Hello,

We sell household appliances under our own brand through supermarkets and electronics chains, and have them made under contract. We'd like you to design an entry-level robot vacuum cleaner with a water tank. It should vacuum flats with hard floors and low rugs, and wipe the hard floors in the same run. We plan on 50,000 a year. The shelf price is 129 euros, so the robot itself has to leave the factory at 45 euros or less.

It must get under furniture with 85 mm of room and between chair legs 360 mm apart, with everything that sticks out counted. Empty, it should weigh under 2.5 kg. It picks up dust, hair and crumbs, also along walls. It climbs rug edges of 5 mm, never drives down the stairs and doesn't mark furniture.

We will advertise 1,400 Pa of suction, 28 W rated power and 95 minutes on a charge. It should hold at least 0.15 litres of dust and 200 ml of water. Expect one run a day through a two-year guarantee.

Owners must be able to empty, fill and clean it without tools, and a full tank mustn't drip on the way from the tap. They must also be able to change the battery with an ordinary screwdriver. Safety is to EN 60335-2-2.

It has to work with the dock and adaptor that we already sell. The adaptor gives 19 V and 0.6 A through a 5.5 x 2.1 mm barrel plug. The dock has two sprung contacts that face up, 80 mm apart and 46 mm out from the face that the robot stops against. It calls the robot by infrared, and so does our remote control.

Kind regards,
Product management, floor care

## Design

I start with the loads. At the limit of 2.5 kg, plus 0.2 kg of water, the robot weighs 26.5 N. If the drive wheels carry all of it, each has 13 N. A 65 mm tyre on a 5 mm edge has a lever of √(32.5² − 27.5²) = 17.3 mm, so each wheel needs 0.23 N m for a moment, and a grip of about 0.63. On the flat it needs far less. I take 0.3 m/s as the speed, because stairs set it: braking at 2 m/s² then takes 23 mm.

**What fits under 85 mm**

A laser turret would navigate best, but it adds some 20 mm to a body that I can't get much below 75, and it eats the price. So the robot finds its way by touch and infrared. A driven roller in the mouth would lift more grit, but it needs a fifth gearmotor. At 45 euros I leave it out and use suction with two side brushes. The cost is that heavy grit largely stays on the floor.

The body is a 300 mm disc, so it can turn on the spot close to a wall. The wheel axle lies 5.6 mm behind its middle. From the nose back come the caster, battery, mouth, dust bin and fan, with the tank wrapped round the tail.

The battery sets the height. The fan takes 16 W of the 28, and I budget a mean of 22 W in all. Four 18650 cells of 2.5 Ah hold 14.4 × 2.5 = 36 Wh, or 98 minutes. Three would last 74. Between mouth and caster there are about 47 mm of length. Four cells in a flat row need 68 mm or more, so they stack two by two, 37.2 mm high. Door, pack, main board, push switches and panel then fill the 75 mm.

**Wheels that follow the floor**

Caster, tyres and mop are three supports in a row, so on an uneven floor rigid wheels would lose grip. Each wheel therefore sits on a swinging arm with 23 mm of drop. A motor on the wheel's own axis would be simplest, but from tyre to bin there are only 20 mm, and a 370-size motor is 31 long. I put it on the arm's pivot, 48 mm from the axle and ahead of the bin. The sleeve round the motor is then the pivot journal, and the motor's lead hardly moves.

Three spur stages of 13 to 51 teeth give 60.4 to 1. The motor's 3 mN m becomes about 0.14 N m at the wheel after losses, and 0.38 at the current limit, which covers the 0.23 at the rug's edge. A spring of about 7.4 N (an estimate) pulls the arm's horn 34.5 mm above the pivot. That presses the tyre down with 7.4 × 34.5 / 47.6 = 5.4 N plus the arm's own weight. It is less than the 9 N or so that the dry robot puts on each tyre, so the body rests on its upper stops. A lifted robot lets the arms fall, and a microswitch for each stops the drive.

The brush drives use the same pinion and compound gear, with a 45-tooth output gear: 53 to 1. One compound gear serves eight places in each robot, 400,000 a year, so one mould with many cavities pays for itself. Brushed motors also serve the price; brushless ones would last longer.

**Air**

Dust goes from a 73 mm wide mouth, between soft scraper wings, straight up a throat into the bin. The air passes over a chimney, through mesh, foam and a pleated filter, then down and along a floor channel to the fan. The 52 mm impeller at 17,000 rpm has a tip speed of 46 m/s. With about 0.55 of ρu² that makes 1,400 Pa. Each flat joint has foam 2.5 mm thick, squeezed to 1.7. It has to be soft, because only two pairs of magnets hold the bin down.

The brush tips reach 13 mm beyond the flank for the skirting, and inward to 11 mm from the centre line, ahead of the mouth.

**Water behind the axle**

Only the tail has room for the water, and there it acts against the balance. By estimate the dry robot's centre of mass is 10 mm ahead of the axle: 20 N × 10 mm. A full tank is 2.2 N at some 95 mm behind it, which cancels that. The tail then leans on the mop's cloth, so the tank may be filled only with the mop on. That stays open: without the mop, the tail needs a skid of its own.

A pump would meter the water well, but it is one more motor, with hoses. Instead two felt wicks drip onto the cloth, and a 1 W valve lets air into the tank. No air, no drip. The valve's needle opens a slit silicone septum as the tank slides in, and the slit closes when the tank comes out. There are no hoses.

**Touch and sight**

The bumper covers the front half and moves 3.5 mm. Two pegs near the nose stop its way out. A knock on one flank swings it about the far peg and trips the switch on its own side. A rubber strip stands 1.7 mm proud for the furniture's sake. Five infrared boards look through a dark window for obstacles, dock and remote. Three more look down, the front one 37 mm ahead of the trailing caster's roller. After 23 mm of braking, 14 mm are left, or about 50 ms to react.

**Making it**

At 50,000 a year the housings are injection moulded in ABS, mostly with 1.6 to 2.4 mm walls. That asks for draft on the walls, inside radii of 0.5 to 0.8, and leaning shut-offs. The tank is two mouldings welded along one flat seam. Gears are acetal, with PA6 for the output gears, so that unlike plastics meet at the most loaded teeth. Axles are cold headed. Motors, fan, pack, switches, valve and filter are bought.

The wheel modules go into the chassis from below. Brush drives, duct, fan and main board go in from above. The upper shell, with its sensors and switches, is closed by ten screws from below, and then the bumper slides on. The main board lies above the battery with plugs along its edges, so the looms stay short. Those to the upper shell are 100 mm longer than their path, so it can be lifted for service. The battery has its own door with two screws, and its lead has 80 mm to spare so that the plug comes out with it.

**Check against the brief**

- Factory cost: not costed. Shared gears, brushed motors, no roller and no turret serve it. Quotes must show the 45 euros before tooling.
- Height under 85: met, 75.5 mm at the lid's finger arch. Gap of 360: met, 326 mm over the brushes.
- Mass: about 2.0 kg by estimate; to be weighed.
- 5 mm edges: the torque suffices. To be tested: the grip, and whether the pull swings an arm down far enough to trip its switch. That is close, 9 N × 30 mm against the spring's 7.4 × 34.5, so it needs a weaker spring.
- Stairs and marks on furniture: to be tested. No sensor looks down behind the wheels, so the robot may reverse only over floor that it has just crossed. Just after reversing, the caster takes 13 of the 14 mm, so the robot must start slowly.
- Dust, hair and crumbs, also along walls: to be tested. Heavy grit is the weak spot, until you decide on a driven roller.
- Wiping in the same run: not shown. A full tank tips the balance by only 2.2 × 95 − 200 = 9 N mm, so the cloth needs a spring, and a lift to keep rugs dry.
- Suction: the fan is rated 1,400 Pa; the value at the mouth is to be tested.
- 28 W: the fan takes 16, the rest is an estimate; to be tested.
- 95 minutes: to be tested. A new pack gives 98 if the mean stays at 22 W. That is a thin margin, and ageing will use it up, so the pack needs cells of more than 2.5 Ah.
- Dust: met, 0.2 litres below the chimney's top (about 6,900 mm² × 29 mm). Water: about 225 ml by estimate; to be measured.
- Two years of daily runs: some 1,150 hours, to be tested. The brushed motors are the risk, and hair at the axles, which have a labyrinth but no seal. Motors that fall short must become brushless.
- Emptying and filling without tools: met. Cleaning without tools: met for bin, filter, tank, brushes and mop; to be tested for caster and wheels, which don't come off by hand, so hair has to be picked out in place. The caster should pull out like the brushes. Dripping on the way from the tap: to be tested.
- Battery by screwdriver: met, two cross-head screws.
- EN 60335-2-2: to be tested. There is no stop button; the keys, drop switches and current limits stop the drives.
- Dock and adaptor: met for the contacts' place and the plug, with 17 mm square pads 80 apart and 46 behind the nose and a 5.5 x 2.1 socket. The contacts' height isn't in the brief; the pads lie 8.6 mm up, so please confirm it. The infrared link to dock and remote: to be tested.

design.py (build123d, millimetres) builds the pieces and their assembly, and ends with product, the parts list, where each made piece names the folder of its shop programs. Its other words: bodies: what moves as one, the first standing still; joins: how the copies of a body hold; joints: a tree, each at 0 in the pose drawn; stops: copies that meet at the end of a range; couples: gears, screws, belts and cables; followers: pushed along until they touch; rolls: how it runs on the floor; springs: their two ends; cables: drawn only; order: each copy with the way it comes from, and how far; show: about six seconds of the product at work; along: threaded on before the wire is fixed; limbs: a latch, tab or flap that bends as part of its piece; yearly: how many are made in a year; spec: the ratings, loads, sizes and flows of such a product; drives: what moves each axis. Part 1 of 4:

FILE: design.py
"""Robot vacuum cleaner with a water tank. +x is forward, +y its left, z = 0 the floor."""
from functools import cache
from math import acos, asin, atan2, cos, degrees, hypot, pi, radians, sin, tan

from build123d import *


# ---- Body
BODY_R, HEIGHT = 150, 75
WALL, THIN, SHELL_T = 2, 1.6, 2.4
DRAFT, DEEP_DRAFT, ROUND_DRAFT = 1, 0.5, 0.7
SHUT_OFF, GATE_ROOM = 3, 0.6  # the lean of edges where core and cavity shut on each other; the room over a gate's scar
COVE, SMALL_COVE = 0.8, 0.5  # radii of inside corners: between walls; at the roots of ribs and bosses, and where a mate lies close
BELLY_Z, BELLY_R, RIM_Z, SEAM_Z = 9, 123.5, 18.5, 21.5  # flat underside, the cone round it, the joint of the shells
SHOULDER_R, SHOULDER_Z = 148.5, 68  # where the leaning wall turns into the top chamfer
CREST_OUT, CREST_IN = 146.3, 143
DECK_Z, DECK_R = 71, 130.8
LEDGE_Z, LEDGE_R, SKIRT_Z = 66.8, 139.8, 62  # the bumper slides on this ledge, which has a short skirt
STEP_R, FLANGE_R, FLANGE_Z = 134.5, 139.5, 17.1  # the chassis's front edge, above the bumper's retainers
SHELL_END_X, BUMPER_END_X = -5, 2
FLOOR_Z = BELLY_Z + SHELL_T
CEILING_Z = DECK_Z - SHELL_T
GASKET_T, GASKET_GAP, GASKET_RIM = 2.5, 1.7, 3  # semi-closed EPDM foam of 5 kPa at half its thickness, squeezed by a third
LEAD_IN = 0.4  # at the mouths of bores
BLANK_Z = 5  # upstanding features start below the underside, which then trims them
FAR = 200
CASE_SCREWS = [(105, 59.5), (5, 71.5), (-13.5, 140.5), (-77, 116), (-112, 46)]
CASE_BORE, CASE_SEAT_Z = 8.4, 42
RIB_Z, RIB_T = 20, 1.3
FLOOR_RIBS = [*[(x, x + RIB_T, -1, 80) for x in (-25, -8)], *[(-39.5, 12.5, y, y + RIB_T) for y in (10, 30)], (-57, -40.5, 92, 92 + RIB_T), (-57, -23, 112, 112 + RIB_T),
              (-30, -30 + RIB_T, 105, 145), (77, 125, 53, 53 + RIB_T), (90, 90 + RIB_T, 22, 53.5), (-98, -61, 24, 24 + RIB_T), (-84, -84 + RIB_T, 17.5, 61.5)]
DECK_RIBS = [(-46, -46 + RIB_T, 65, 140.5), (-126, -56, 22, 22 + RIB_T), (-108, -56, 48, 48 + RIB_T), (-101, -101 + RIB_T, -1, 49), (-71, -71 + RIB_T, 22.5, 49), (-45.5, 5, 122, 122 + RIB_T), (27, 112, 50, 50 + RIB_T)]
TANK_GUIDES = [(-103, -62, 99.5, 99.5 + RIB_T), (-127, -112, 62, 62 + RIB_T)]
DIMPLE, DIMPLE_D, DIMPLE_Z = (-43.5, 72), 13, BELLY_Z + 1.2  # seats of the mop plate's studs
LABEL, LABEL_DEPTH = (-30, 0.5, -33, 33, 2.5), 0.3  # the rating plate's recess
NOSE_SEAMS, NOSE_NOTCH_R, NOSE_NOTCH_D = [20, 28, 61], 143, 13  # in the front flange
VENT_Y, VENT_PITCH, VENT_W = 7.5, 5.2, 2
VENT_ENDS = [(-119.5, -127.5), (-117, -127.5), (-116, -127.5), (-115, -127.5), (-115, -127), (-115, -125.5), (-115, -123)]

# ---- Thread-forming screws: diameter, head, head height, pilot hole, clearance hole, boss
BIG_D, BIG_HEAD, BIG_HEAD_H, BIG_PILOT, BIG_HOLE, BIG_BOSS = 2.9, 5.5, 2.4, 2.3, 3.3, 6
SMALL_D, SMALL_HEAD, SMALL_HEAD_H, SMALL_PILOT, SMALL_HOLE, SMALL_BOSS = 2.2, 4.2, 1.8, 1.75, 2.6, 4.8
LONG, SHORT = 9.5, 6.5
PIN_D, PIN_PRESS, PIN_RUN, PIN_PASS = 2, 1.97, 2.15, 2.25  # ISO 2338 dowels, and ISO 8742 pins whose grooves pass the outer eyes

# ---- Lid, panel and button
TOP_R, TOP_T, SPLIT_X, SPLIT_GAP = 137.5, 2.4, 61, 0.6
TOP_Z = HEIGHT - TOP_T
HINGE_X, HINGE_Z, HINGE_Y, HINGE_W, HINGE_PIN_L = 73, 66.5, 98, 10, 16
NECK_IN, NECK_OUT, SPOKE_W, GUSSET_L, LID_OPEN = 18, 22.5, 4.5, 6.5, 93
PANEL_X, PANEL_RIB_Z = SPLIT_X + SPLIT_GAP / 2, DECK_Z + 0.1  # the open lid's spokes meet this edge of the panel
SPOKE_ANGLE = degrees(atan2(PANEL_RIB_Z - HINGE_Z, PANEL_X - HINGE_X) + asin(SPOKE_W / 2 / hypot(PANEL_RIB_Z - HINGE_Z, PANEL_X - HINGE_X))) + LID_OPEN
LID_BORDER_R, LID_GRIP = 125, (-TOP_R, 0, 56, 24)
GRIP_X, GRIP_RISE, GRIP_HOLLOW, NOTCH_R, NOTCH_DEPTH = -TOP_R - 3, 0.6, 1.5, 28, 2.2  # the lid's edge arches over a notch in the rim
PANEL_SCREWS, PANEL_BOSS_Z = [(69, 83.5), (65.5, 108.5), (121, 12.5)], 66.3
BUTTON_X, BUTTON_L, BUTTON_W, BUTTON_PITCH = 100, 34, 16, 17
TRUNNION_D, BUTTON_FLOAT, BUTTON_ROCK = 2.5, 0.3, 1.7  # the cap lies on its two switches, with that much room above and below
TRUNNION_Z = TOP_Z - BUTTON_FLOAT - TRUNNION_D / 2

# ---- Bumper
BUMPER_TRAVEL, BUMPER_LIP_Z = 3.5, LEDGE_Z + 0.2
BUMPER_LIP_R = DECK_R + 0.2 + BUMPER_TRAVEL  # pressed in from any side, the lip meets the deck's step
BUMPER_INSIDE = [(BUMPER_LIP_R, BUMPER_LIP_Z + 0.3), (BUMPER_LIP_R + 0.3, BUMPER_LIP_Z), (143.2, BUMPER_LIP_Z), (144.1, 72.5), (145.2, 72.5), (SHOULDER_R - WALL, SHOULDER_Z - 0.4), (BODY_R - WALL, SEAM_Z)]
WINDOW_Z, WINDOW_H, WINDOW_END, WINDOW_FLARE = 49, 21, 82.5, 6
BUMPER_GATE_W, WINDOW_GATE_W = 8, 14  # both lie at the nose
STRIP_Z, STRIP_H, STRIP_T, STRIP_END = 30.3, 7.5, 1.7, 85.5
RETAINER_Z, RETAINER_R, RETAINER_T, RETAINER_RIM_Z = 14.5, 138.2, 2.3, SEAM_Z - 0.15
RETAINER_ANGLES, RETAINER_SCREW_R, RETAINER_SEAT_Z = [11.5, 51, 84.5], 146.4, 17.5
RETAINER_NOTCH_R = 144.7  # clears the side cliff sensors with the flank pressed in
# Two pegs near the nose stop the bumper's way out. A knock on a flank swings it about the far peg, so that the flank gives 3 sideways.
PEG, PEG_D, PEG_TRAVEL = (121.5, 70), 3.4, BUMPER_TRAVEL + 0.3
BUMP_SPRING_ANGLE, BUMP_SPRING_L, BUMP_SPRING_D, BUMP_WIRE = 20, 15, 5, 0.35
BUMP_SPRING_R = BUMPER_LIP_R - BUMP_SPRING_L
# Springs and switches point outward. A switch trips after 1.5; it gets 2.9 from a knock on the nose and 3.2 from one on its flank.
BUMP_SWITCH_ANGLE, NIB_W, SWITCH_TRAY_R, SWITCH_TRAY_Z = 35, 8, 117.6, LEDGE_Z - 0.2
SWITCH_L, SWITCH_H, SWITCH_T, SWITCH_FOOT, SWITCH_PITCH, TERMINAL_PITCH = 12.8, 6.5, 5.8, 1.5, 6.5, 5.08  # long-stroke microswitch with sliding contacts, of the D2QW kind
PLUNGER_X, PLUNGER_D, PLUNGER_FREE, PLUNGER_END = 2.7, 2, 9.2, 5.9  # the tip, over the fixing holes; it switches at 8.4 +-0.3
PLUNGER_PRESSED = PLUNGER_END + 0.5  # with the bumper or the wheel arm on its stop: 2 past the switching point

# ---- Gears, shared by the wheel and brush drives
MODULE, SHIFT, BACKLASH = 0.5, 0.3, 0.1
PINION_Z, WHEEL_Z, BRUSH_Z = 13, 51, 45  # teeth
STAGE = MODULE * (PINION_Z + WHEEL_Z) / 2
BRUSH_STAGE = MODULE * (PINION_Z + BRUSH_Z) / 2
GEAR_W, COMPOUND_L, OUTPUT_W, PINION_L, GEAR_PIN_L = 3, 8, 4.4, 6.4, 14
PINION_AT, FIRST_AT, SECOND_AT, OUTPUT_AT = 2.6, 3, 6.6, 10.2  # from the motor's face
PINS_AT = {1: 0.9, 2: 1.9}  # the floors of the gear pins' blind holes, by stage
GEAR_ROOM, GEARBOX_W, GEARBOX_R, GEARBOX_WALL, END_PLAY = 15, 16.6, 15.2, 1.5, 0.2
MOTOR_D, MOTOR_BOSS_D, MOTOR_SCREW_R, MOTOR_SHAFT_D = 24.4, 6, 8.5, 2  # can motors of sizes 370 and 300
WHEEL_MOTOR_L, BRUSH_MOTOR_L, MOTOR_SHAFT_L = 30.8, 12.3, 8

# ---- Wheel modules
TYRE_D, TYRE_W, TRACK, TREAD_DEPTH, TREAD_BLOCKS = 65, 17.5, 186.5, 1.8, 20
HUB_D, HUB_FLANGE_D, HUB_WEB = 55, 60, 1.6
PIVOT_X, PIVOT_Z, ARM_Y, ARM_L, ARM_DROP = 42, 26.5, 103, 3 * STAGE, 28
AXLE_Z = TYRE_D / 2
ARM_TILT = degrees(asin((AXLE_Z - PIVOT_Z) / ARM_L))
AXLE_X = PIVOT_X - ARM_L * cos(radians(ARM_TILT))
TYRE_AT = TRACK / 2 - TYRE_W / 2 - ARM_Y  # along the axle, from the motor's face
HUB_AT = TYRE_AT - HUB_WEB
ARM_SPLIT, ARM_SEAT, EAR_R, SPIGOT_D, SPIGOT_L = 11, 13.4, 3.4, 4.5, 1.2
ARM_SCREWS = [(-11.2, 0), (40, 15), (40, -15)]
JOURNALS = [(28.4, 99.5, 102.6), (27.4, 73.5, 76.5)]  # diameter, from and to along y
BUSH_BORE, BUSH_D, BUSH_L, BUSHES_AT = 4, 8, 4, [-11, 2]
AXLE_D, AXLE_END_D, COLLAR_D = BUSH_BORE - 0.05, 3.6, 5.2  # the hub's end is thinner, so that its knurl passes the bushes
WELL_Y, WELL_R, ARM_WELL_X, ARM_WELL_Y = (80.5, 104), 34.3, (-22.5, 58), (102.4, 120.7)
ARM_ROOF_Z = round(PIVOT_Z + ARM_SCREWS[1][0] * sin(radians(ARM_TILT)) + ARM_SCREWS[1][1] * cos(radians(ARM_TILT)) + EAR_R, 2)  # the arm's upper stop
ARM_ROOF_TOP, ARM_STEP_Z = ARM_ROOF_Z + THIN, 44
MOTOR_WELL_Y, MOTOR_WELL_R = 66, 15.2
LEAD_WINDOW = (PIVOT_X - 6.5, PIVOT_X + 11.5, MOTOR_WELL_Y + 0.6, MOTOR_WELL_Y + 6.8, 1)  # passes the wheel lead's 16 x 4.5 plug
HORN_W, HORN_T, SPRING_Z, SPRING_X, SPRING_L, SPRING_D, SPRING_WIRE = 8, 3, 61, -10, 64, 6.8, 0.7
HORN_FOOT, HORN_KNEE_Z, HORN_RIB = (-9.5, 14.6), 21, (135, 6)  # about the pivot: its foot's ends in x, and where it spreads; the angle and inner radius of the rib under it
HORN_Y, HORN_STOP_X = ARM_Y + ARM_SPLIT - HORN_T / 2, PIVOT_X - HORN_W / 2
SWITCH_KEEPERS = [(HORN_STOP_X - 7.5, HORN_STOP_X - 1.5, HORN_Y - 7, HORN_Y - 7 + RIB_T)]  # keep the drop switches on their pins
COVER_OUTLINE = [(65, 57, 8), (65, 121), (44.5, 121), (44.5, 102.6), (30, 102.6), (30, 80.5), (20.5, 80.5), (20.5, 57, 8)]
COVER_SCREWS, COVER_T, COVER_TOP_Z = [(60.5, 71.5), (26, 62.5), (60.5, 115)], 1.8, 15.5

# ---- Side brushes
BRUSH_X, BRUSH_Y, BRUSH_R, BRUSH_HUB_D, BRUSH_ARM_R = 85, 87, 76, 23, 26
DISH_R, DISH_FLAT_R, DISH_Z = 30, 14.5, 12
TUFT_ROOT, TUFT_Z, TUFT_SLOPE, TUFT_T, TUFT_STIFF = 17, 7.2, 13, 1.5, 12
BRUSH_MOTOR_Z, BRUSH_LINKS = 37, (-28, -138, 138)  # the motor's face; directions from the brush to each next shaft
BRUSH_BASE_Z, BRUSH_SPLIT_Z = BRUSH_MOTOR_Z - GEARBOX_W, BRUSH_MOTOR_Z - GEAR_ROOM
BRUSH_EARS = [(-14, 11.5), (26, -19.5), (-16, -28.5)]
BRUSH_SHAFT_D, BRUSH_BOSS_D, SQUARE, SQUARE_Z = 7, 10.4, 4.5, 6.8
BRUSH_PIN_AT, BRUSH_PIN_RUN = PINS_AT[1], 2.1  # a pin in the case's roof is the brush gear's upper journal, and its tip takes the thrust
HUB_Z, HUB_TOP_Z, HUB_DIMPLE = 3.6, DISH_Z - 0.8, 0.3
CORE_W, CORE_Z, CORE_TOP_Z, CLICK_Z, CLICK = 7.2, 5.6, DISH_Z - 0.4, 9.6, 0.2  # the hub's hard core clicks onto the square peg

# ---- Caster
CASTER_X, CASTER_WELL_D, CASTER_ROOF_Z, CASTER_D, TRAIL = 102, 47.5, 31, 45, 6.5
ROLLER_D, ROLLER_END_D, ROLLER_W, ROLLER_PIN_L, HOOD_D, HOOD_Z = 24, 17, 19, 30, 31.6, 9
STEM_D, STEM_Z, SOCKET_TOP_Z, CLIP_GROOVE, CLIP_T = 4, 26.6, 41, 3.2, 0.6  # DIN 6799 clip

# ---- Battery and charging
CELL_D, PACK_L, PACK_X, PACK_Y = 18.6, 68, 56.3, 0.5  # four 18650 cells
BATTERY_BAY, PACK_PLUG = (36.5, 76.2, -34.2, 41.5), (10, 6, 26, 44)  # the pack's plug lies between two ribs at the bay's end
DOOR, DOOR_T, DOOR_SCREWS, DOOR_SEAT_Z = (33.5, 79, -44, 44), 2, [(69, -39), (43, -39)], 11.5
DOOR_Z = BELLY_Z + DOOR_T
BATTERY_ROOF_Z = DOOR_Z + 2 * CELL_D + GASKET_GAP
LEAD_FENCE = (58, 58 + RIB_T, -35.5, -22)  # on the bay's roof: keeps the battery's lead off the pins of its socket
TONGUE_W, BATTERY_PAD = 16, (-14, 14, -20, 20, 2)
PAD_X, PAD_Y, PAD_W, PAD_T, PAD_FRAME, PAD_FOLD = 105.5, 40, 17, 0.4, 24, 2.5
JACK_ANGLE, JACK_W, JACK_H, JACK_Z, JACK_EAR_R = -109.5, 16, 15, 29.5, 131

# ---- Air path
MOUTH, THROAT = (13.5, 31.5, 36.5), (13.5, 22.4, 31)  # rear, front, half width
SCRAPER_EDGE, SCRAPER_BACK, SCRAPER_Z = [(15, 33.5), (34, 52.5)], [(19, 52.5), (4.5, 38)], 5.8
SCRAPER_SCREWS, SCRAPER_SEAT_Z = [(9.5, 0), (9.5, 29), (9.5, -29), (24, 48.3), (24, -48.3)], 7.7
LIP_T, LIP_Z, LIP_END_Z = 1.1, 1.5, 5
BIN_X, BIN_L, BIN_W, BIN_R, BIN_Z, BIN_TOP_Z, BIN_COVER_Z = -15, 80, 128, 10, 25, 69, 72.3
THROAT_Z = BIN_Z - GASKET_GAP
MAGNET, MAGNET_D, MAGNET_T, MAGNET_SUNK = (BIN_X, 50), 6, 3, 0.1  # two pairs draw the bin onto its gaskets
BIN_PIN_Y, BIN_PIN_Z, BIN_PIN_L, BIN_KNUCKLE_L, BIN_COVER_OPEN = -67.5, 69, 24, 14, 270.5
CATCH_W, CATCH_T, CATCH_Z, CATCH_Y, CATCH_BARB, CATCH_FLEX = 12, 1, 59, BIN_W / 2 + 1.6, 0.85, 6
CATCH_WINDOW = (BIN_X - CATCH_W / 2 + 0.6, BIN_X + CATCH_W / 2 - 0.6, CATCH_Y - 1.5, CATCH_Y + 0.1)
FINGER_Z, CATCH_POCKET_Z = 60, 56
FINGER_POCKETS = {(20, 37, -13, 13): FINGER_Z, (-67, -50, -18.5, 18.5): FINGER_Z, (-31, -1, 60, 75): CATCH_POCKET_Z, (-31, -1, -72.5, -60): FINGER_Z}
CHIMNEY_Z, OUTLET = 56, (-52, -44, -28, 28)
FILTER_X, FILTER_T, FILTER_W, FILTER_H, PLEATS_T, FOAM_T, MESH_T = -42, 13, 62.5, 40, 8, 3, 0.3
FRAME_T, TAPE_T, TAPE_W, TAPE_GAP, EDGE_T, EDGE_GAP = 1.4, 3, 8, 1.85, 2, 1.5  # foam round the filter's frame and round its pleats
TAPE_AT, FILTER_KEY, FILTER_TAB = 2.5, 1.4, (16, 3.5)  # keys on the frame's clean side meet ribs in the bin if it is turned round
COVER_SKIRT, COVER_SEAL_W, COVER_RIBS = 1, 3.2, [-24, -13, -2]  # of the bin's cover
COVER_GASKET = (BIN_X - BIN_L / 2, BIN_X + BIN_L / 2, -BIN_W / 2, BIN_W / 2, BIN_R, -COVER_SKIRT - 0.1)
COVER_OPENING = (FILTER_X + 3, *COVER_GASKET[1:5], -COVER_SKIRT - COVER_SEAL_W)
FILTER_SHEET = (-FILTER_W / 2, FILTER_W / 2, -FILTER_H / 2, FILTER_H / 2, 2, -1.55)
DUCT_T, DUCT_SEAL_W, DUCT_SCREWS = 1.8, 4, [(-66, 50), (-66, -50), (-98, -50)]
DUCT_Z = THROAT_Z - DUCT_T
CHANNEL = [(-41, 31, 3), (-56, 31, 3), (-66, 17, 6), (-110, 17, 16)]
FAN_X, FAN_R, FAN_H, FAN_EYE_D, IMPELLER_D = -93, 32, 19, 26, 52
FAN_SNOUT, FAN_OUTLET, FAN_EARS = (-104.5, -80, 15, 50), (-102, -84, 31, 47), [(-68, 28), (-118, -28)]
FAN_Z = BIN_Z
THROAT_PLAN = (THROAT[0], THROAT[1], -THROAT[2], THROAT[2], 3)
FAN_GASKET = [(FAN_X - 21, -21, 20), (FAN_X + 21, -21, 20), (FAN_X + 21, 12, 10), (FAN_SNOUT[1], 24, 5), (FAN_SNOUT[1], FAN_SNOUT[3], 3),
              (FAN_SNOUT[0], FAN_SNOUT[3], 3), (FAN_SNOUT[0], 24, 5), (FAN_X - 21, 12, 10)]

# ---- Water tank
TANK_FRONT_X, TANK_BACK_X, TANK_R, TANK_TOP_Z, TANK_LID_T, TANK_GAP = -59, -133, 150, 63, 1.8, 0.3
TANK_SEAM_Z, TANK_SET_IN, WELD_STEP = 23, 0.35, 1.2  # one flat seam, below both pockets, where the bay is narrower by its draft
TANK_GATE_W = 5
TANK_INNER = [(TANK_BACK_X, 57.7, 36), (TANK_FRONT_X, 66.3, 1.5)]
TANK_OUTER = [(TANK_FRONT_X, 104.5, 1.5), (-87, 104.5, 2), (-121, 143.5)]
TANK_LIP = [(TANK_BACK_X - 1, 36), (TANK_BACK_X + 6.5, 25)]  # the top's lip lies in a notch of the chassis's wall
RAIL, TAB, TAB_Z = (-77, -57, 62, 70), (-136.5, -130, -16, 16), 15.5
RAMP_L, RAMP_H = 5, 1.7  # on the rails' ends and in the mouths of the tank's rebates
TANK_GRIPS, TANK_GRIP_W, TANK_PIP = [139, 142.5, 146], 48, (-102, 63.5)  # ribs under the tail, by radius
DRIP, DRIP_D, DRIP_STEM_D, DRIP_T, WICK_D = (-79.5, 76), 14, 7, 1.5, 3
PLUG, PLUG_L, PLUG_W, FILL_D, PLUG_SQUEEZE = (-89.5, -83), 53, 27, 14, 0.3
PLUG_END, PLUG_WELL, PLUG_WELL_DEPTH = 22, (PLUG[0] + 15, PLUG[0] + 24.5, PLUG[1] - 6.5, PLUG[1] + 6.5, 2), 3  # the flap's front end overhangs a finger well
LATCH_W, LATCH_FRONT_X, LATCH_FLOOR_Z, LATCH_Z, LATCH_POST_X, LATCH_TRAVEL = 36, -136.6, 43, 53, -142.5, 3
LATCH_SPRING_D, LATCH_WIRE, LATCH_GAP = 7.4, 0.5, 0.25
LATCH_GUIDE_X, LATCH_CATCH_X = -146, -143.9  # its cheeks run between the pocket's front wall and two ribs; the barbs clear the shell's rim by 1.2
LATCH_STEP_X, LATCH_STEP_Z = -138.6, LATCH_Z - LATCH_TRAVEL - 0.3  # under this step in the pocket the left arm's air passes to the filler
BREATHER, BREATHER_Z, BREATHER_POCKET, NOZZLE_Z, NOZZLE_D = (-68, 85), 53, (-76, -50, 73, 97), 56.8, 3
BREATHER_D, SEAL_SQUEEZE = 4, 0.6  # each silicone stem is so much wider than its hole, and the socket narrower than the nozzle
BREATHER_BORE, SEPTUM_T, NEEDLE_D, NEEDLE_END = 2.6, 0.5, 1.8, -0.9  # the nozzle's needle opens a slit septum, which shuts when the tank is out
VALVE_X, VALVE_EAR, VALVE_EAR_Z = -49.5, (-37, 92), 58

# ---- Mop: the tail leans on its cloth while the tank is full
MOP_R, MOP_Y, MOP_SWEEP, CLOTH_T, CLOTH_EDGE = 131, 91.5, 40, 3, 1.2
MOP_FRONT = [(-27, 80, 6), (-42, 80, 4), (-52, MOP_Y, 8)]  # between the tyres
MOP_TOP_Z = CLOTH_T + THIN  # the exhaust leaves between the plate and the underside
MOP_RIM, TROUGH_D, TROUGH_W, TROUGH_Z = 0.8, 15, 8, 7.5
MOP_HOLES_Y, MOP_RIB = [DRIP[1], 62, 49], (-110, -29, 30, 30 + RIB_T)
MOP_MAGNET_D, MOP_SKIN = 10, 1  # a magnet in each stud and one over each seat, both behind a skin
HOOKS_X, HOOK_W, HOOK_L, HOOK_T = [-44, -103], 16, 90, 0.8  # hook-and-loop strips

# ---- Boards and sensors
BOARD_X, BOARD_L, BOARD_W, BOARD_Z, BOARD_T, BOARD_R, BOARD_HOLE = 76, 80, 88, 56.5, 1.6, 1, 2.5
BOARD_SCREWS = [(47, 29), (47, -29), (106, 15), (106, -15)]
TACT_H, TACT_TRAVEL, BUZZER = 5, 0.25, (96.5, 27.5)
CLIFFS, CLIFF_L, CLIFF_W, CLIFF_Z, CLIFF_ROOF_Z = [(133, 0), (135, 75.7), (135, -75.7)], 26, 8, 11.5, 20  # radius, angle
CLIFF_EYE_Y, PANE, PANE_T, CLIFF_NECK = 7.1, (5.8, 9.6), 1, (6.6, 17)
EYES, EYE_R, EYE_Z = [0, 38, -38, 76, -76], 132.3, 55
SENSOR_W, CLIFF_BOARD_L, EYE_BOARD_L, CLIFF_WIRES_Y, EYE_WIRES_Y = 9.5, 30, 34, -10.3, -14
SIDE_PLUGS = {"fan": 47, "socket": 41.3, "battery": 51.7, "wheel": 67.1, "brush": 81.5, "cliff": 91, "eye": 101.3, "pad": 110.4}  # x on the main board's side edges
FRONT_PLUGS = {"middle": 10, "bumper": 19.1, "eye": 28.2}  # y on its front edge
PLUG_Z = BOARD_Z + BOARD_T + 2.4


# ---------------------------------------------------------------- sketches and features

def polar(r, angle):
    return r * cos(radians(angle)), r * sin(radians(angle))


def pairs(points):
    """Each point and its mirror image on the right side."""
    return [(x, side * y) for x, y in points for side in (1, -1)]


def flipped(points):
    return [(x, -y, *r) for x, y, *r in reversed(points)]


def outline(points):
    """A polygon; a third number rounds that corner."""
    with BuildSketch() as sketch:
        Polygon(*[p[:2] for p in points], align=None)
        for x, y, *r in points:
            if r and r[0]:
                fillet(sketch.vertices().sort_by_distance((x, y, 0))[0], r[0])
    return sketch.face()


def widened(points, by):
    """The rounded corners of a polygon that runs anticlockwise, with each side moved outward."""
    moved = []
    for (xa, ya, _), (x, y, r), (xb, yb, _) in zip(points[-1:] + points, points, points[1:] + points[:1]):
        a, b = Vector(y - ya, xa - x).normalized(), Vector(yb - y, x - xb).normalized()
        shift = (a + b) * by / (1 + a.dot(b))
        moved.append((round(x + shift.X, 3), round(y + shift.Y, 3), r + (by if a.cross(b).Z > 0 else -by)))
    return moved


def corners(x0, x1, y0, y1, r=0, grow=0):
    x0, x1, y0, y1, r = x0 - grow, x1 + grow, y0 - grow, y1 + grow, r and r + grow
    return [(x0, y0, r), (x1, y0, r), (x1, y1, r), (x0, y1, r)]


def rect(x0, x1, y0, y1, r=0, grow=0):
    return outline(corners(x0, x1, y0, y1, r, grow))


def oblong(x, y, length, width, r=0):
    return rect(x - length / 2, x + length / 2, y - width / 2, y + width / 2, r)


def slot(x, y, length, width):
    with BuildSketch() as sketch:
        with Locations((x, y)):
            SlotOverall(length, width)
    return sketch.face()


def disc(x, y, d):
    return Pos(x, y) * Face(Wire.make_circle(d / 2))


def grown(face, amount):
    return Face(face.outer_wire().offset_2d(amount, kind=Kind.ARC if amount > 0 else Kind.INTERSECTION))


def prism(face, z0, z1, draft=DRAFT):
    """The sketch at z0, extruded to z1 and narrowing by the draft (widening, if that is negative)."""
    way = 1 if z1 > z0 else -1
    solid = Solid.extrude(Pos(0, 0, z0) * face, (0, 0, z1 - z0))
    sides = [f for f in solid.faces() if abs(f.normal_at().Z) < 0.5]
    return solid.draft(sides, Plane((0, 0, z0), z_dir=(0, 0, way)), draft) if draft else solid


def post(x, y, d, z0, z1, draft=DRAFT):
    """A round boss or hole of diameter d at z0."""
    plane, h = Plane((x, y, z0), z_dir=(0, 0, z1 - z0)), abs(z1 - z0)
    return Solid.make_cone(d / 2, d / 2 - h * tan(radians(draft)), h, plane) if draft else Solid.make_cylinder(d / 2, h, plane)


def hole(x, y, d, z0, z1):
    return post(x, y, d, z0, z1, 0)


def lead_in(x, y, d, z, way, size=LEAD_IN):
    """The chamfer at the mouth z of a bore that runs up (1) or down (-1) from there."""
    return post(x, y, d + 2 * size, z, z + way * (size + 0.1), 45)


def rod(start, way, d, length):
    return Solid.make_cylinder(d / 2, length, Plane(start, z_dir=way))


def turned(profile, start=0, sweep=360):
    """Points (r, z) revolved about z."""
    return Rot(0, 0, start) * Solid.revolve(Plane.XZ * outline(profile), sweep, Axis.Z)


def across(face, y0, y1):
    """A sketch in (x, z), extruded along y."""
    return Solid.extrude(Pos(0, y0, 0) * (Plane.XZ * face), (0, y1 - y0, 0))


def lofted(*sections):
    return Solid.make_loft([Pos(0, 0, z) * face.outer_wire() for face, z in sections], ruled=True)


def eased(solid, z, r=COVE):
    """With its edges at the level z rounded."""
    return solid.fillet(r, solid.edges().filter_by_position(Axis.Z, z - 0.01, z + 0.01))


def footed(solid, z, r=SMALL_COVE):
    """A rib or boss that starts under a flat face at z, with a fillet round its root."""
    size = solid.bounding_box()
    ground = prism(rect(size.min.X, size.max.X, size.min.Y, size.max.Y, 0, r + 0.1), z - 0.02, size.min.Z - 0.1, 0)
    whole = solid.fuse(ground)
    return whole.fillet(r, new_edges(solid, ground, combined=whole))


def hollowed(room, *walls, r=COVE):
    """What is left of a room round those walls, with a fillet along their roots."""
    rest = room.cut(*walls)
    return rest.fillet(r, new_edges(room, *walls, combined=rest))


def both(*solids):
    """Each feature on the left and on the right."""
    return [s for solid in solids for s in (solid, solid.mirror(Plane.XZ))]


def behind(x, z0, z1, draft=DRAFT):
    return prism(rect(-FAR, x, -FAR, FAR), z0, z1, draft)


def ahead(x, z0, z1, draft=DRAFT):
    return prism(rect(x, FAR, -FAR, FAR), z0, z1, draft)


def on_rim(r, angle, z=0):
    """A place at that radius, with its x pointing outward."""
    return Rot(0, 0, angle) * Pos(r, 0, z)


def wall_r(z):
    """The outside radius of the leaning wall."""
    return BODY_R + (SHOULDER_R - BODY_R) * (z - SEAM_Z) / (SHOULDER_Z - SEAM_Z)


def belly_z(r):
    return BELLY_Z + (RIM_Z - BELLY_Z) * (r - BELLY_R) / (BODY_R - BELLY_R)


def belly(lift=0):
    """All that lies under the underside, or under the floor's top when lifted by a wall."""
    return turned([(0, -20), (2 * FAR, -20), (2 * FAR, RIM_Z + lift), (BODY_R, RIM_Z + lift), (BELLY_R, BELLY_Z + lift), (0, BELLY_Z + lift)], 90)


def dish(lift=0):
    return Pos(BRUSH_X, BRUSH_Y) * turned([(0, BLANK_Z), (DISH_R + 5, BLANK_Z), (DISH_R + 5, BELLY_Z + lift - 1), (DISH_FLAT_R, DISH_Z + lift), (0, DISH_Z + lift)], 45)


def vault(x, z, r, y0, y1, cove=0):
    """A pocket with a round roof about an axis along y, drafted down to the underside; the cove rounds its ends."""
    flare = (z - BLANK_Z) * tan(radians(DRAFT))
    with BuildSketch() as section:
        with BuildLine():
            ThreePointArc((x - r, z), (x, z + r), (x + r, z))
            Polyline((x + r, z), (x + r + flare, BLANK_Z), (x - r - flare, BLANK_Z), (x - r, z))
        make_face()
    pocket = across(section.face(), y0 - 1, y1 + 1) & prism(rect(-FAR, FAR, y0, y1), BLANK_Z, HEIGHT, DEEP_DRAFT)
    ends = [edge for edge in pocket.edges() if edge.center().Z > BLANK_Z + 1 and abs((edge @ 0).Y - (edge @ 1).Y) < 1]
    return pocket.fillet(cove, ends) if cove else pocket


def tank_plan():
    """The bay's outline, running out past the rim."""
    left = TANK_INNER + TANK_OUTER + [(-170, TANK_OUTER[-1][1])]
    return outline(left + flipped(left))


def switch_at(pressed_x, y, z, side):
    """A microswitch lying flat on z, its plunger on that side of its middle and facing +x, where it is pressed back to pressed_x."""
    return Plane((pressed_x - PLUNGER_PRESSED, y - side * PLUNGER_X, z + (SWITCH_T if side > 0 else 0)), x_dir=(0, side, 0), z_dir=(0, 0, -side)).location


def switch_pins(places, z):
    spots = [(place * Pos(k * SWITCH_PITCH / 2, 0)).position for place in places for k in (1, -1)]
    return [post(p.X, p.Y, 2.04, z - 0.5, z + 2.5, 0).fuse(post(p.X, p.Y, 2.04, z + 2.5, z + 3, 30)) for p in spots]


SIDES = (1, -1)
DROP_SWITCHES = [switch_at(HORN_STOP_X, side * HORN_Y, ARM_ROOF_TOP, side) for side in SIDES]
BUMP_SWITCHES = [Rot(0, 0, side * BUMP_SWITCH_ANGLE) * switch_at(BUMPER_LIP_R - BUMPER_TRAVEL, 0, SWITCH_TRAY_Z, -side) for side in SIDES]


# ---------------------------------------------------------------- chassis

def roofed(plan, roof, wall, draft=DEEP_DRAFT):
    """A pocket in the underside with a fillet round its roof, or the wall round it."""
    return eased(prism(plan, BLANK_Z, roof + wall, draft), roof + wall, COVE + wall)


def wheel_wells(wall=0):
    """Left side: the rooms of the tyre, the arm, the cover and the motor, or the housing round them."""
    arm = roofed(rect(*ARM_WELL_X, *ARM_WELL_Y, 2, wall), ARM_ROOF_Z, wall) - prism(rect(PIVOT_X + 8 + wall, FAR, 0, FAR), ARM_STEP_Z + wall, HEIGHT, -SHUT_OFF)
    rooms = {"tyre": [vault(AXLE_X, AXLE_Z, WELL_R + wall, WELL_Y[0] - wall, WELL_Y[1] + wall, COVE + wall)], "arm": [eased(arm, ARM_STEP_Z + wall)],
             "passage": [prism(rect(22, 33, WELL_Y[0] + 1, WELL_Y[1] - 0.6, 0, wall), BLANK_Z, 37 + wall, DEEP_DRAFT)],
             "cover": [eased(prism(grown(outline(COVER_OUTLINE), 0.25 + wall), BLANK_Z, COVER_TOP_Z + wall, DEEP_DRAFT), COVER_TOP_Z + wall, SMALL_COVE)]}
    if wall:
        return {**rooms, "motor": [vault(PIVOT_X, PIVOT_Z, MOTOR_WELL_R + wall, MOTOR_WELL_Y - wall, ARM_Y + 2 * wall, COVE + wall)]}
    (root_d, root_y, _), (tip_d, tip_y0, tip_y1) = JOURNALS
    return {**rooms, "motor": [vault(PIVOT_X, PIVOT_Z, MOTOR_WELL_R, MOTOR_WELL_Y, tip_y0, COVE), vault(PIVOT_X, PIVOT_Z, MOTOR_WELL_R, tip_y1, root_y, COVE)],
            "saddles": [vault(PIVOT_X, PIVOT_Z, tip_d / 2 + 0.15, tip_y0 - 1, tip_y1 + 1), vault(PIVOT_X, PIVOT_Z, root_d / 2 + 0.15, root_y - 1, ARM_Y + 1)]}


def throat(wall=0):
    """From the mouth up to the bin: its front wall slopes back."""
    low, high = (rect(x0 - wall, x1 + 1.25 * wall, -y - wall, y + wall, 3 + wall) for x0, x1, y in (MOUTH, THROAT))
    return lofted((grown(low, 0.2), BLANK_Z), (low, BELLY_Z), (grown(high, 0.15), THROAT_Z - WALL), (high, THROAT_Z + (0 if wall else 1)))


def pockets(wall=0):
    """What else is sunk into the underside, or the walls round it."""
    battery = roofed(rect(*BATTERY_BAY, 2, wall), BATTERY_ROOF_Z, wall)
    battery_ribs = [prism(oblong(PACK_X + k * CELL_D / 2, PACK_Y + PACK_L / 2 + 5.3, 1.1, 10), 16, 2 * HEIGHT, -DEEP_DRAFT) for k in SIDES]
    return {"seats": both(dish(wall), post(*DIMPLE, DIMPLE_D + 0.8 + 2 * wall, BLANK_Z, DIMPLE_Z + wall, 5)),
            "case screws": [eased(post(x, y, CASE_BORE + 1.3 * wall, BLANK_Z, CASE_SEAT_Z + wall, DEEP_DRAFT), CASE_SEAT_Z + wall, SMALL_COVE) for x, y in pairs(CASE_SCREWS)],
            "caster": [roofed(disc(CASTER_X, 0, CASTER_WELL_D + 2 * wall), CASTER_ROOF_Z, wall, DRAFT)],
            "battery": [footed(battery, DOOR_Z + wall, COVE) if wall else hollowed(battery, *battery_ribs, r=SMALL_COVE)],
            "door": [prism(rect(*DOOR, 3, 0.3 + wall), BLANK_Z, DOOR_Z + wall)],
            "door screws": [post(x, y, 9.4 + 1.6 * wall, BLANK_Z, DOOR_SEAT_Z + THIN + wall) for x, y in DOOR_SCREWS],
            "cliff sensors": [on_rim(r, a) * prism(oblong(0, 0, CLIFF_W + 0.6 + 1.4 * wall, CLIFF_L + 0.6 + 1.4 * wall, 1 + 0.7 * wall), BLANK_Z, CLIFF_ROOF_Z + 0.8 * wall, DEEP_DRAFT) for r, a in CLIFFS],
            "throat": [throat(wall)]}


@cache
def underside():
    """Everything that is taken from the chassis from below."""
    nose = turned([(STEP_R - 0.15, BLANK_Z - 1), (2 * FAR, BLANK_Z - 1), (2 * FAR, FLANGE_Z), (STEP_R, FLANGE_Z, SMALL_COVE)], 180) & ahead(SHELL_END_X - 0.25, 0, FLANGE_Z + 1)
    surrounds = [on_rim(r, a) * prism(oblong(0, 0, CLIFF_W + 3.2, CLIFF_L + 3.2, 2.3), FLANGE_Z + 2, BLANK_Z - 2) for r, a in CLIFFS]
    trims = [on_rim(r, a) * prism(oblong(0, 0, CLIFF_W + 4, CLIFF_L + 4), BLANK_Z - 3, CLIFF_Z, 0) for r, a in CLIFFS]
    under_hooks = both(prism(rect(SPRING_X - 2, SPRING_X + 4.5, HORN_Y - 2.5, HORN_Y + 2.5), ARM_ROOF_Z - 1, SPRING_Z - 2.2, SHUT_OFF + 1) & ahead(SPRING_X - 0.3, ARM_ROOF_Z - 2, HEIGHT))
    over_tongue = prism(rect(PACK_X - TONGUE_W / 2 - 0.5, PACK_X + TONGUE_W / 2 + 0.5, BATTERY_BAY[3] - 1, DOOR[3]), DOOR_Z - 0.1, DOOR_Z + 2.4, SHUT_OFF + 1)
    seams = both(*[on_rim(STEP_R + 5.5, a) * prism(oblong(0, 0, 10, 1), FLANGE_Z - 1, FLANGE_Z + 0.3, 0) for a in NOSE_SEAMS])
    gate_reliefs = both(prism(oblong(PIVOT_X, COVER_OUTLINE[0][1], 6, 2 * GATE_ROOM + 0.2), BELLY_Z - 1, BELLY_Z + COVER_T, DEEP_DRAFT))  # beside the wheel covers' gates
    return belly().fuse(nose.cut(*surrounds), *gate_reliefs, *trims, *both(*sum(wheel_wells().values(), [])), *sum(pockets().values(), []), *under_hooks, over_tongue, *seams, prism(rect(*LABEL), BLANK_Z, BELLY_Z + LABEL_DEPTH, 0))


def channel_edge(by):
    return widened(CHANNEL + flipped(CHANNEL), by)


def ramped(plan, top, length, drop):
    """A ledge for the tank, whose rear end slopes down."""
    x = plan[0]
    return prism(rect(*plan, 1), BLANK_Z, top) - across(outline([(x, top - drop), (x + length, top), (x + length, top + 1), (x - 1, top + 1), (x - 1, top - drop)]), -FAR, FAR)


def rib_plans():
    """The floor's ribs, with fillets where they cross."""
    with BuildSketch() as plan:
        add([rect(x0, x1, *sorted((side * y0, side * y1))) for x0, x1, y0, y1 in FLOOR_RIBS for side in SIDES])
        for amount in (COVE, -COVE):
            offset(amount=amount)
    return plan.faces()

def make_chassis():
    floor_edge = [(0, FLOOR_Z - 0.1), (BELLY_R - 0.4, FLOOR_Z - 0.1)]
    brush_bosses = pairs([(BRUSH_X + x, BRUSH_Y + y) for x, y in BRUSH_EARS])
    jack_boss = polar(JACK_EAR_R, JACK_ANGLE)
    channel = lambda by: outline(channel_edge(by))
    bay = prism(grown(tank_plan(), TANK_GAP + 2.4), BLANK_Z, CEILING_Z - 0.2, DEEP_DRAFT) & hole(0, 0, 2 * BODY_R + 2, 0, HEIGHT)
    under_shell = turned([(0, BLANK_Z), (BODY_R - 1, BLANK_Z), (BODY_R - 1, SEAM_Z), *[(wall_r(z) - SHELL_T - 0.3, z) for z in (SEAM_Z, HEIGHT)], (0, HEIGHT)])
    housing, walls = wheel_wells(THIN), pockets(WALL)
    with BuildPart() as chassis:
        # floor, with the wheel housings; every wall has a fillet at its root
        add(turned([(0, 0), (BODY_R + 3, 0), (BODY_R + 3, belly_z(BODY_R + 3) + 2.5), (BELLY_R - 0.4, FLOOR_Z, 10), (0, FLOOR_Z)], 0, 180))
        for name, r in (("tyre", COVE), ("motor", COVE), ("cover", COVE), ("arm", SMALL_COVE)):
            add(housing[name])
            fillet(chassis.edges(Select.NEW), r)
        add(housing["passage"])
        mirror(about=Plane.XZ)
        # walls of the tank's bay, of the suction channel and round the pockets
        add([bay, prism(channel(0.9), BLANK_Z, DUCT_Z, DEEP_DRAFT), *walls.pop("caster"), *walls.pop("throat"), *walls.pop("case screws")])
        fillet(chassis.edges(Select.NEW), COVE)
        add(walls.pop("door"))
        fillet(chassis.edges(Select.NEW), SMALL_COVE)
        add(hole(0, 0, 2 * FLANGE_R - 1, BLANK_Z, HEIGHT).fuse(under_shell & behind(SHELL_END_X - 1, 0, HEIGHT, 0)), mode=Mode.INTERSECT)
        # a rim at the rear and a stepped flange at the front
        rim = turned([(0, BLANK_Z), (BODY_R + 0.2, BLANK_Z), (BODY_R, SEAM_Z), (0, SEAM_Z)]) & behind(SHELL_END_X + 0.3, 0, SEAM_Z + 1)
        add(rim.fuse(hole(0, 0, 2 * FLANGE_R, BLANK_Z, FLANGE_Z + WALL)).cut(
            turned([*floor_edge, (BODY_R - WALL, belly_z(BODY_R) + 1.7), (BODY_R - WALL, SEAM_Z + 1), (0, SEAM_Z + 1)]) & behind(SHELL_END_X - WALL, SEAM_Z + 2, 0),
            turned([*floor_edge, (STEP_R - WALL, belly_z(STEP_R) + 1.8, COVE), (STEP_R - WALL + 0.2, SEAM_Z + 2), (0, SEAM_Z + 2)], 180) & ahead(SHELL_END_X - 5, 0, HEIGHT, 0)))
        add(sum(walls.values(), []))
        # the wall of the exhaust room, rests for the bin with a magnet's seat in each, and stiffening ribs
        ribs = [prism(rect(-61.5, -60, -64, 64), BLANK_Z, DUCT_Z, DEEP_DRAFT), *[prism(plan, BLANK_Z, RIB_Z, DEEP_DRAFT) for plan in rib_plans()],
                *both(prism(oblong(MAGNET[0] - 5, MAGNET[1], 30, THIN), BLANK_Z, BIN_Z, DEEP_DRAFT), post(*MAGNET, MAGNET_D + 2.8, BLANK_Z, BIN_Z, DEEP_DRAFT))]
        add([footed(rib, FLOOR_Z) for rib in ribs])
        # the tank's bay, with its rails and tab
        add(prism(grown(tank_plan(), TANK_GAP), TANK_TOP_Z, BLANK_Z - 1, DEEP_DRAFT).fuse(prism(grown(tank_plan(), TANK_GAP), TANK_TOP_Z, HEIGHT, -DEEP_DRAFT)), mode=Mode.SUBTRACT)
        add([*both(ramped(RAIL, FLOOR_Z, RAMP_L, RAMP_H)), ramped(TAB, TAB_Z, 2, 1)])
        # the suction channel, its gasket's seat, and the magnets' seats
        add([eased(prism(channel(-0.8), DUCT_Z + 1, FLOOR_Z, DEEP_DRAFT), FLOOR_Z), prism(channel(DUCT_SEAL_W / 2 + 0.1), DUCT_Z - GASKET_GAP, DUCT_Z + 1, -DRAFT),
             *both(hole(*MAGNET, MAGNET_D + 0.1, BIN_Z - MAGNET_SUNK - MAGNET_T, BIN_Z), post(*MAGNET, MAGNET_D - 0.8, BIN_Z, FLOOR_Z, DEEP_DRAFT))], mode=Mode.SUBTRACT)
        # seats for the mop's magnets, and the fence beside the battery's lead
        add([*both(post(*DIMPLE, DIMPLE_D + 3.4, BLANK_Z, DIMPLE_Z + MOP_SKIN + 2)), prism(rect(*LEAD_FENCE), BATTERY_ROOF_Z - 1, BOARD_Z - 0.5, DEEP_DRAFT)])
        add(both(hole(*DIMPLE, MOP_MAGNET_D + 0.1, DIMPLE_Z + MOP_SKIN, DIMPLE_Z + 4), lead_in(*DIMPLE, MOP_MAGNET_D + 0.1, DIMPLE_Z + MOP_SKIN + 2, -1)), mode=Mode.SUBTRACT)
        # bosses
        big = ((pairs(COVER_SCREWS), COVER_TOP_Z + THIN, 23.5), (brush_bosses, FLOOR_Z, BRUSH_BASE_Z), (DOOR_SCREWS, DOOR_SEAT_Z + THIN + WALL, 22), (DUCT_SCREWS, FLOOR_Z, DUCT_Z))
        add([*[footed(post(x, y, BIG_BOSS, BLANK_Z, top, DEEP_DRAFT), foot) for points, foot, top in big for x, y in points], post(*jack_boss, BIG_BOSS, BLANK_Z, JACK_Z - 5.5, DEEP_DRAFT),
             *[footed(post(x, y, SMALL_BOSS, BLANK_Z, 16, DEEP_DRAFT), FLOOR_Z) for x, y in SCRAPER_SCREWS],
             *[footed(post(x, y, SMALL_BOSS + 0.4, CASTER_ROOF_Z + 1, BOARD_Z, DEEP_DRAFT), (BATTERY_ROOF_Z if x < BATTERY_BAY[1] else CASTER_ROOF_Z) + WALL) for x, y in BOARD_SCREWS],
             footed(post(CASTER_X, 0, STEM_D + 4.4, CASTER_ROOF_Z + 1, SOCKET_TOP_Z), CASTER_ROOF_Z + WALL, COVE), post(*VALVE_EAR, SMALL_BOSS + 0.2, 42, VALVE_EAR_Z, DEEP_DRAFT),
             *both(prism(slot(PEG[0] - PEG_TRAVEL / 2, PEG[1], PEG_D + PEG_TRAVEL + 3.6, PEG_D + 3.8), BLANK_Z, FLANGE_Z + WALL + 0.4, 0)),
             *both(post(*CASE_SCREWS[1], BIG_BOSS + 2.8, CASE_SEAT_Z + 1, CASE_SEAT_Z + WALL + 2) - post(*CASE_SCREWS[1], BIG_BOSS, CASE_SEAT_Z + WALL, HEIGHT, -6)),  # these rings centre the upper shell
             *switch_pins(DROP_SWITCHES, ARM_ROOF_TOP)])
        # posts, each with a gusset and a peg, for the hooks of the suspension springs
        add(both(across(outline([(SPRING_X - 2, ARM_ROOF_Z + 0.5), (SPRING_X - 2, SPRING_Z - 0.6), (SPRING_X - 10, ARM_ROOF_Z + 0.5)]), 0, FAR) & prism(oblong(0, HORN_Y, FAR, THIN), ARM_ROOF_Z, SPRING_Z, DEEP_DRAFT)))
        add(both(prism(rect(SPRING_X - 2.4, SPRING_X + 0.1, HORN_Y - 4, HORN_Y + 4), ARM_ROOF_Z + 0.5, SPRING_Z - 0.4, DEEP_DRAFT),
                 prism(rect(SPRING_X - 1, SPRING_X + 3.6, HORN_Y - 1.5, HORN_Y + 1.5), SPRING_Z - 2.2, SPRING_Z - 0.4),
                 post(SPRING_X + 1.55, HORN_Y, 2.3, SPRING_Z - 1, SPRING_Z + 2.2, DEEP_DRAFT)))
        add(underside(), mode=Mode.SUBTRACT)
        # screw holes
        add([*[hole(x, y, BIG_HOLE, CASE_SEAT_Z - 1, CASE_SEAT_Z + 3) for x, y in pairs(CASE_SCREWS)],
             *[hole(x, y, BIG_PILOT, 12, 24) for x, y in pairs(COVER_SCREWS) + DOOR_SCREWS],
             *[hole(x, y, BIG_PILOT, top - 7.4, top + 1) for points, top in ((brush_bosses, BRUSH_BASE_Z), (DUCT_SCREWS, DUCT_Z - 1.2), ([jack_boss], JACK_Z - 6.5)) for x, y in points],
             *[hole(x, y, BIG_PILOT, top - 2, top + 1) for points, top in ((DUCT_SCREWS, DUCT_Z), ([jack_boss], JACK_Z - 5.5)) for x, y in points],
             *[hole(x, y, SMALL_PILOT, BLANK_Z, 17) for x, y in SCRAPER_SCREWS], hole(*VALVE_EAR, SMALL_PILOT, VALVE_EAR_Z - 6.5, VALVE_EAR_Z + 1),
             *[post(x, y, SMALL_PILOT + 0.03, BOARD_Z, BOARD_Z - (5.6 if x < BATTERY_BAY[1] else 17), DEEP_DRAFT) for x, y in BOARD_SCREWS]], mode=Mode.SUBTRACT)
        # openings: brush shafts, caster stem, pegs, horns, pads, vents, sensors, leads, the door's tongue, the tank's lip, the valve's nozzle
        add([*both(hole(BRUSH_X, BRUSH_Y, BRUSH_BOSS_D + 0.5, BLANK_Z, DISH_Z + 4), prism(rect(*LEAD_WINDOW), PIVOT_Z + 8, PIVOT_Z + 20, -DRAFT),
                   hole(*polar(NOSE_NOTCH_R, RETAINER_ANGLES[0]), NOSE_NOTCH_D, FLANGE_Z - 1, SEAM_Z),
                   prism(slot(PEG[0] - PEG_TRAVEL / 2, PEG[1], PEG_D + PEG_TRAVEL + 0.1, PEG_D + 0.65), FLANGE_Z - 1, SEAM_Z, 0),
                   prism(rect(HORN_STOP_X + 0.15, 62, HORN_Y - 2.2, HORN_Y + 2.2), ARM_STEP_Z - 0.5, ARM_ROOF_TOP + 1, -DRAFT),
                   *[prism(oblong(PAD_X + k * (PAD_W / 2 - 0.25), PAD_Y, 1.4, PAD_W + 0.6), BLANK_Z, FLOOR_Z + 1, 0) for k in SIDES],
                   prism(oblong(PAD_X, PAD_Y, PAD_FRAME, PAD_FRAME, 4) - oblong(PAD_X, PAD_Y, PAD_FRAME - 2.4, PAD_FRAME - 2.4, 2.8), BLANK_Z, BELLY_Z + 0.4, 0),
                   *[prism(slot((x0 + x1) / 2, VENT_Y + k * VENT_PITCH, x0 - x1, VENT_W), BLANK_Z, 16, 0) for k, (x0, x1) in enumerate(VENT_ENDS)]),
             hole(CASTER_X, 0, STEM_D + 0.2, CASTER_ROOF_Z - 1, SOCKET_TOP_Z + 1), lead_in(CASTER_X, 0, STEM_D + 0.2, CASTER_ROOF_Z, 1),
             *[on_rim(r, a) * prism(oblong(0, 0, CLIFF_NECK[0] + 0.2, CLIFF_L - 1.2, 0.5), CLIFF_ROOF_Z - 1, CLIFF_ROOF_Z + 3, 0) for r, a in CLIFFS],
             prism(oblong(PACK_X, BATTERY_BAY[3] - 4.5, 11.5, 7, 1), BATTERY_ROOF_Z - 1, BATTERY_ROOF_Z + 3, 0),
             prism(rect(PACK_X - TONGUE_W / 2 - 0.5, PACK_X + TONGUE_W / 2 + 0.5, DOOR[3] - 0.4, DOOR[3] + 4), DOOR_Z, DOOR_Z + 4, 0),
             prism(oblong(TANK_BACK_X, 0, 14, 2 * TANK_LIP[0][1] + 2), TANK_TOP_Z - TANK_LID_T - 0.3, HEIGHT, -DRAFT),
             prism(oblong(TANK_FRONT_X + 1, BREATHER[1], 6, NOZZLE_D + 0.4), NOZZLE_Z - 2, HEIGHT, -DRAFT)], mode=Mode.SUBTRACT)
    return chassis.part


def make_wheel_cover_left():
    plan = outline(COVER_OUTLINE) & disc(0, 0, 2 * STEP_R - 0.6)
    with BuildPart() as cover:
        add(prism(plan, BLANK_Z + 1, COVER_TOP_Z + 2, DEEP_DRAFT) & belly(COVER_T).fuse(dish(COVER_T)))
        add([post(x, y, 8.6, BLANK_Z + 1, COVER_TOP_Z) for x, y in COVER_SCREWS])
        for d, y0, y1 in JOURNALS:  # the lower saddles of the arm's pivot
            add(prism(rect(PIVOT_X - 11.6, PIVOT_X + 11.6, y0, y1 - 0.3), BLANK_Z + 1, 16.5) - rod((PIVOT_X, y0 - 1, PIVOT_Z), (0, 1, 0), d + 0.3, 6))
        add([belly(), dish(), rod((PIVOT_X, ARM_Y + ARM_SPLIT, PIVOT_Z), (0, 1, 0), 2 * GEARBOX_R, GEARBOX_W - ARM_SPLIT + 0.5), *[post(x, y, BIG_HEAD + 0.8, BLANK_Z, COVER_TOP_Z - COVER_T) for x, y in COVER_SCREWS]], mode=Mode.SUBTRACT)
        add([hole(x, y, BIG_HOLE, BLANK_Z, COVER_TOP_Z + 1) for x, y in COVER_SCREWS], mode=Mode.SUBTRACT)
    return cover.part


def mirrored(left):
    with BuildPart() as right:
        add(left)
        mirror(about=Plane.XZ, mode=Mode.REPLACE)
    return right.part


def make_wheel_cover_right():
    return mirrored(make_wheel_cover_left())


def make_battery_door():
    with BuildPart() as door:
        extrude(Pos(0, 0, BELLY_Z) * rect(*DOOR, 3), DOOR_T)
        add([post(x, y, 8.6, DOOR_Z - 0.5, DOOR_SEAT_Z + THIN) for x, y in DOOR_SCREWS])
        add([prism(oblong(PACK_X + k * (CELL_D - 0.9), PACK_Y + 2, 1.2, PACK_L), DOOR_Z, DOOR_Z + 3.5) for k in SIDES])  # ribs, under the pack's round corners
        add(prism(rect(PACK_X - TONGUE_W / 2, PACK_X + TONGUE_W / 2, DOOR[3] - 2.4, DOOR[3] - 0.4), DOOR_Z, DOOR_Z + 0.2, 0))
        add(prism(rect(PACK_X - TONGUE_W / 2, PACK_X + TONGUE_W / 2, DOOR[3] - 2.4, DOOR[3] + 2.5), DOOR_Z + 0.2, DOOR_Z + 1.7, 0))
        add(prism(rect(PACK_X - TONGUE_W / 2, PACK_X + TONGUE_W / 2, DOOR[3] - 0.4, DOOR[3] + 1), BELLY_Z, DOOR_Z, 0), mode=Mode.SUBTRACT)
        add([hole(x, y, d, BELLY_Z, z) for x, y in DOOR_SCREWS for d, z in ((BIG_HEAD + 0.6, DOOR_SEAT_Z), (BIG_HOLE, 15))], mode=Mode.SUBTRACT)
        add(hole(CASTER_X, 0, CASTER_WELL_D, BELLY_Z, DOOR_Z), mode=Mode.SUBTRACT)
    return door.part


def scraper_plan():
    left = SCRAPER_EDGE + SCRAPER_BACK
    return outline(left + flipped(left))


def make_scraper_frame():
    with BuildPart() as frame:
        add(prism(scraper_plan(), BELLY_Z, SCRAPER_Z))
        add([hole(x, y, d, SCRAPER_Z, z) for x, y in SCRAPER_SCREWS for d, z in ((SMALL_HEAD + 0.5, SCRAPER_SEAT_Z), (SMALL_HOLE, BELLY_Z))], mode=Mode.SUBTRACT)
    return frame.part


def make_scraper_lip():
    (x0, y0), (x1, y1) = SCRAPER_EDGE
    left = [(x0 + LIP_T, y0 - 0.45), (x1 + 1.4 * LIP_T, y1), (x1 - 0.3, y1), (x0 - 0.2, y0 + 0.1)]
    with BuildPart() as lip:
        add(prism(outline(left + flipped(left)), BELLY_Z, LIP_Z))
        add(prism(scraper_plan(), BELLY_Z, LIP_Z - 1), mode=Mode.SUBTRACT)
        # the wings rise, so that the bristles pass under them
        add(across(outline([(x0 + 2, LIP_Z), (x1 + 3, LIP_END_Z), (x1 + 3, 0), (x0 + 2, 0)]), -FAR, FAR), mode=Mode.SUBTRACT)
    return lip.part


def pad_section(folded):
    """The charging pad's strip in (x, z): its legs pass through the floor and are then folded over."""
    x, top, r = PAD_W / 2, FLOOR_Z - BELLY_Z, PAD_T
    if folded:
        leg = [(x, -PAD_T, 2 * r), (x, top + PAD_T, 2 * r), (x - PAD_FOLD, top + PAD_T), (x - PAD_FOLD, top), (x - PAD_T, top, r), (x - PAD_T, 0, r)]
    else:
        end = top + PAD_FOLD - (2 - pi / 2) * 1.5 * r
        leg = [(x, -PAD_T, 2 * r), (x, end), (x - PAD_T, end), (x - PAD_T, 0, r)]
    return outline(leg + [(-u, *v) for u, *v in reversed(leg)])


def make_charging_pad(folded=True):
    with BuildPart() as pad:
        extrude(Plane.XZ * pad_section(folded), PAD_W / 2, both=True)
    return pad.part


def make_cliff_holder():
    """Opaque, with a chamber and a pane each for emitter and receiver. Its neck carries the dividing wall through the chassis up to the board."""
    h, neck = CLIFF_ROOF_Z - CLIFF_Z, THIN - 0.1
    with BuildPart() as holder:
        add([prism(oblong(0, 0, CLIFF_W, CLIFF_L, 0.8), h, 0, DEEP_DRAFT), prism(oblong(0, 0, *CLIFF_NECK), h, h + neck, 0)])
        for k in SIDES:
            add([prism(oblong(0, k * CLIFF_EYE_Y, PANE[0] - 1.4, PANE[1] - 1.2, 0.5), h + neck, 0.5, DEEP_DRAFT), prism(oblong(0, k * CLIFF_EYE_Y, *PANE, 0.5), 0, PANE_T + 0.2, 0)], mode=Mode.SUBTRACT)
        add(post(0, 0, SMALL_PILOT + 0.05, h + neck, 1.2, DEEP_DRAFT), mode=Mode.SUBTRACT)
    return holder.part


PANE_PLAN = (-PANE[0] / 2, PANE[0] / 2, -PANE[1] / 2, PANE[1] / 2, 0.7, -0.1)


def make_cliff_window():
    with BuildPart() as window:
        extrude(rect(*PANE_PLAN), PANE_T)
    return window.part


# ---------------------------------------------------------------- upper shell, panel and lid

def bin_plan(grow=0):
    return rect(BIN_X - BIN_L / 2, BIN_X + BIN_L / 2, -BIN_W / 2, BIN_W / 2, BIN_R, grow)


def deck_pockets(wall=0):
    """What is sunk into the deck, or the walls round it."""
    top = DECK_Z - 0.5 if wall else DECK_Z + 1
    front = LEDGE_R - 6 if wall else FAR
    clip = post(0, 0, 2 * DECK_R + (-1 if wall else 6), 0, HEIGHT, 0)
    trays = [(Rot(0, 0, BUMP_SPRING_ANGLE) * rect(BUMP_SPRING_R, front, -2.8, 2.8, 0, wall), LEDGE_Z),
             (Rot(0, 0, BUMP_SWITCH_ANGLE) * rect(SWITCH_TRAY_R, front, PLUNGER_X - 7.4, PLUNGER_X + 7.4, 0, wall), SWITCH_TRAY_Z)]
    return [prism(bin_plan(0.5 + wall), top, BIN_Z - (1 if wall else 2), DEEP_DRAFT),
            *[eased(prism(rect(*r, 1.5, wall), top, z - wall), z - wall, COVE + wall) for r, z in FINGER_POCKETS.items()],
            *[post(x, y, SMALL_BOSS + 0.9 + 2 * wall, top, PANEL_BOSS_Z - wall) & clip for x, y in pairs(PANEL_SCREWS)],
            *both(*[prism(tray, top, z - 1.1 * wall) & clip for tray, z in trays],
                  prism(oblong(HINGE_X, HINGE_Y, PIN_D + 0.3 + 2 * wall, HINGE_PIN_L + 0.8 + 2 * wall), top, HINGE_Z - PIN_D / 2 - 0.05 - wall, SHUT_OFF if wall else DEEP_DRAFT) & clip)]


def finger_notch(wall=0):
    return rod((-FAR, 0, HEIGHT - NOTCH_DEPTH + NOTCH_R), (1, 0, 0), 2 * (NOTCH_R + wall), FAR - TOP_R + 2)
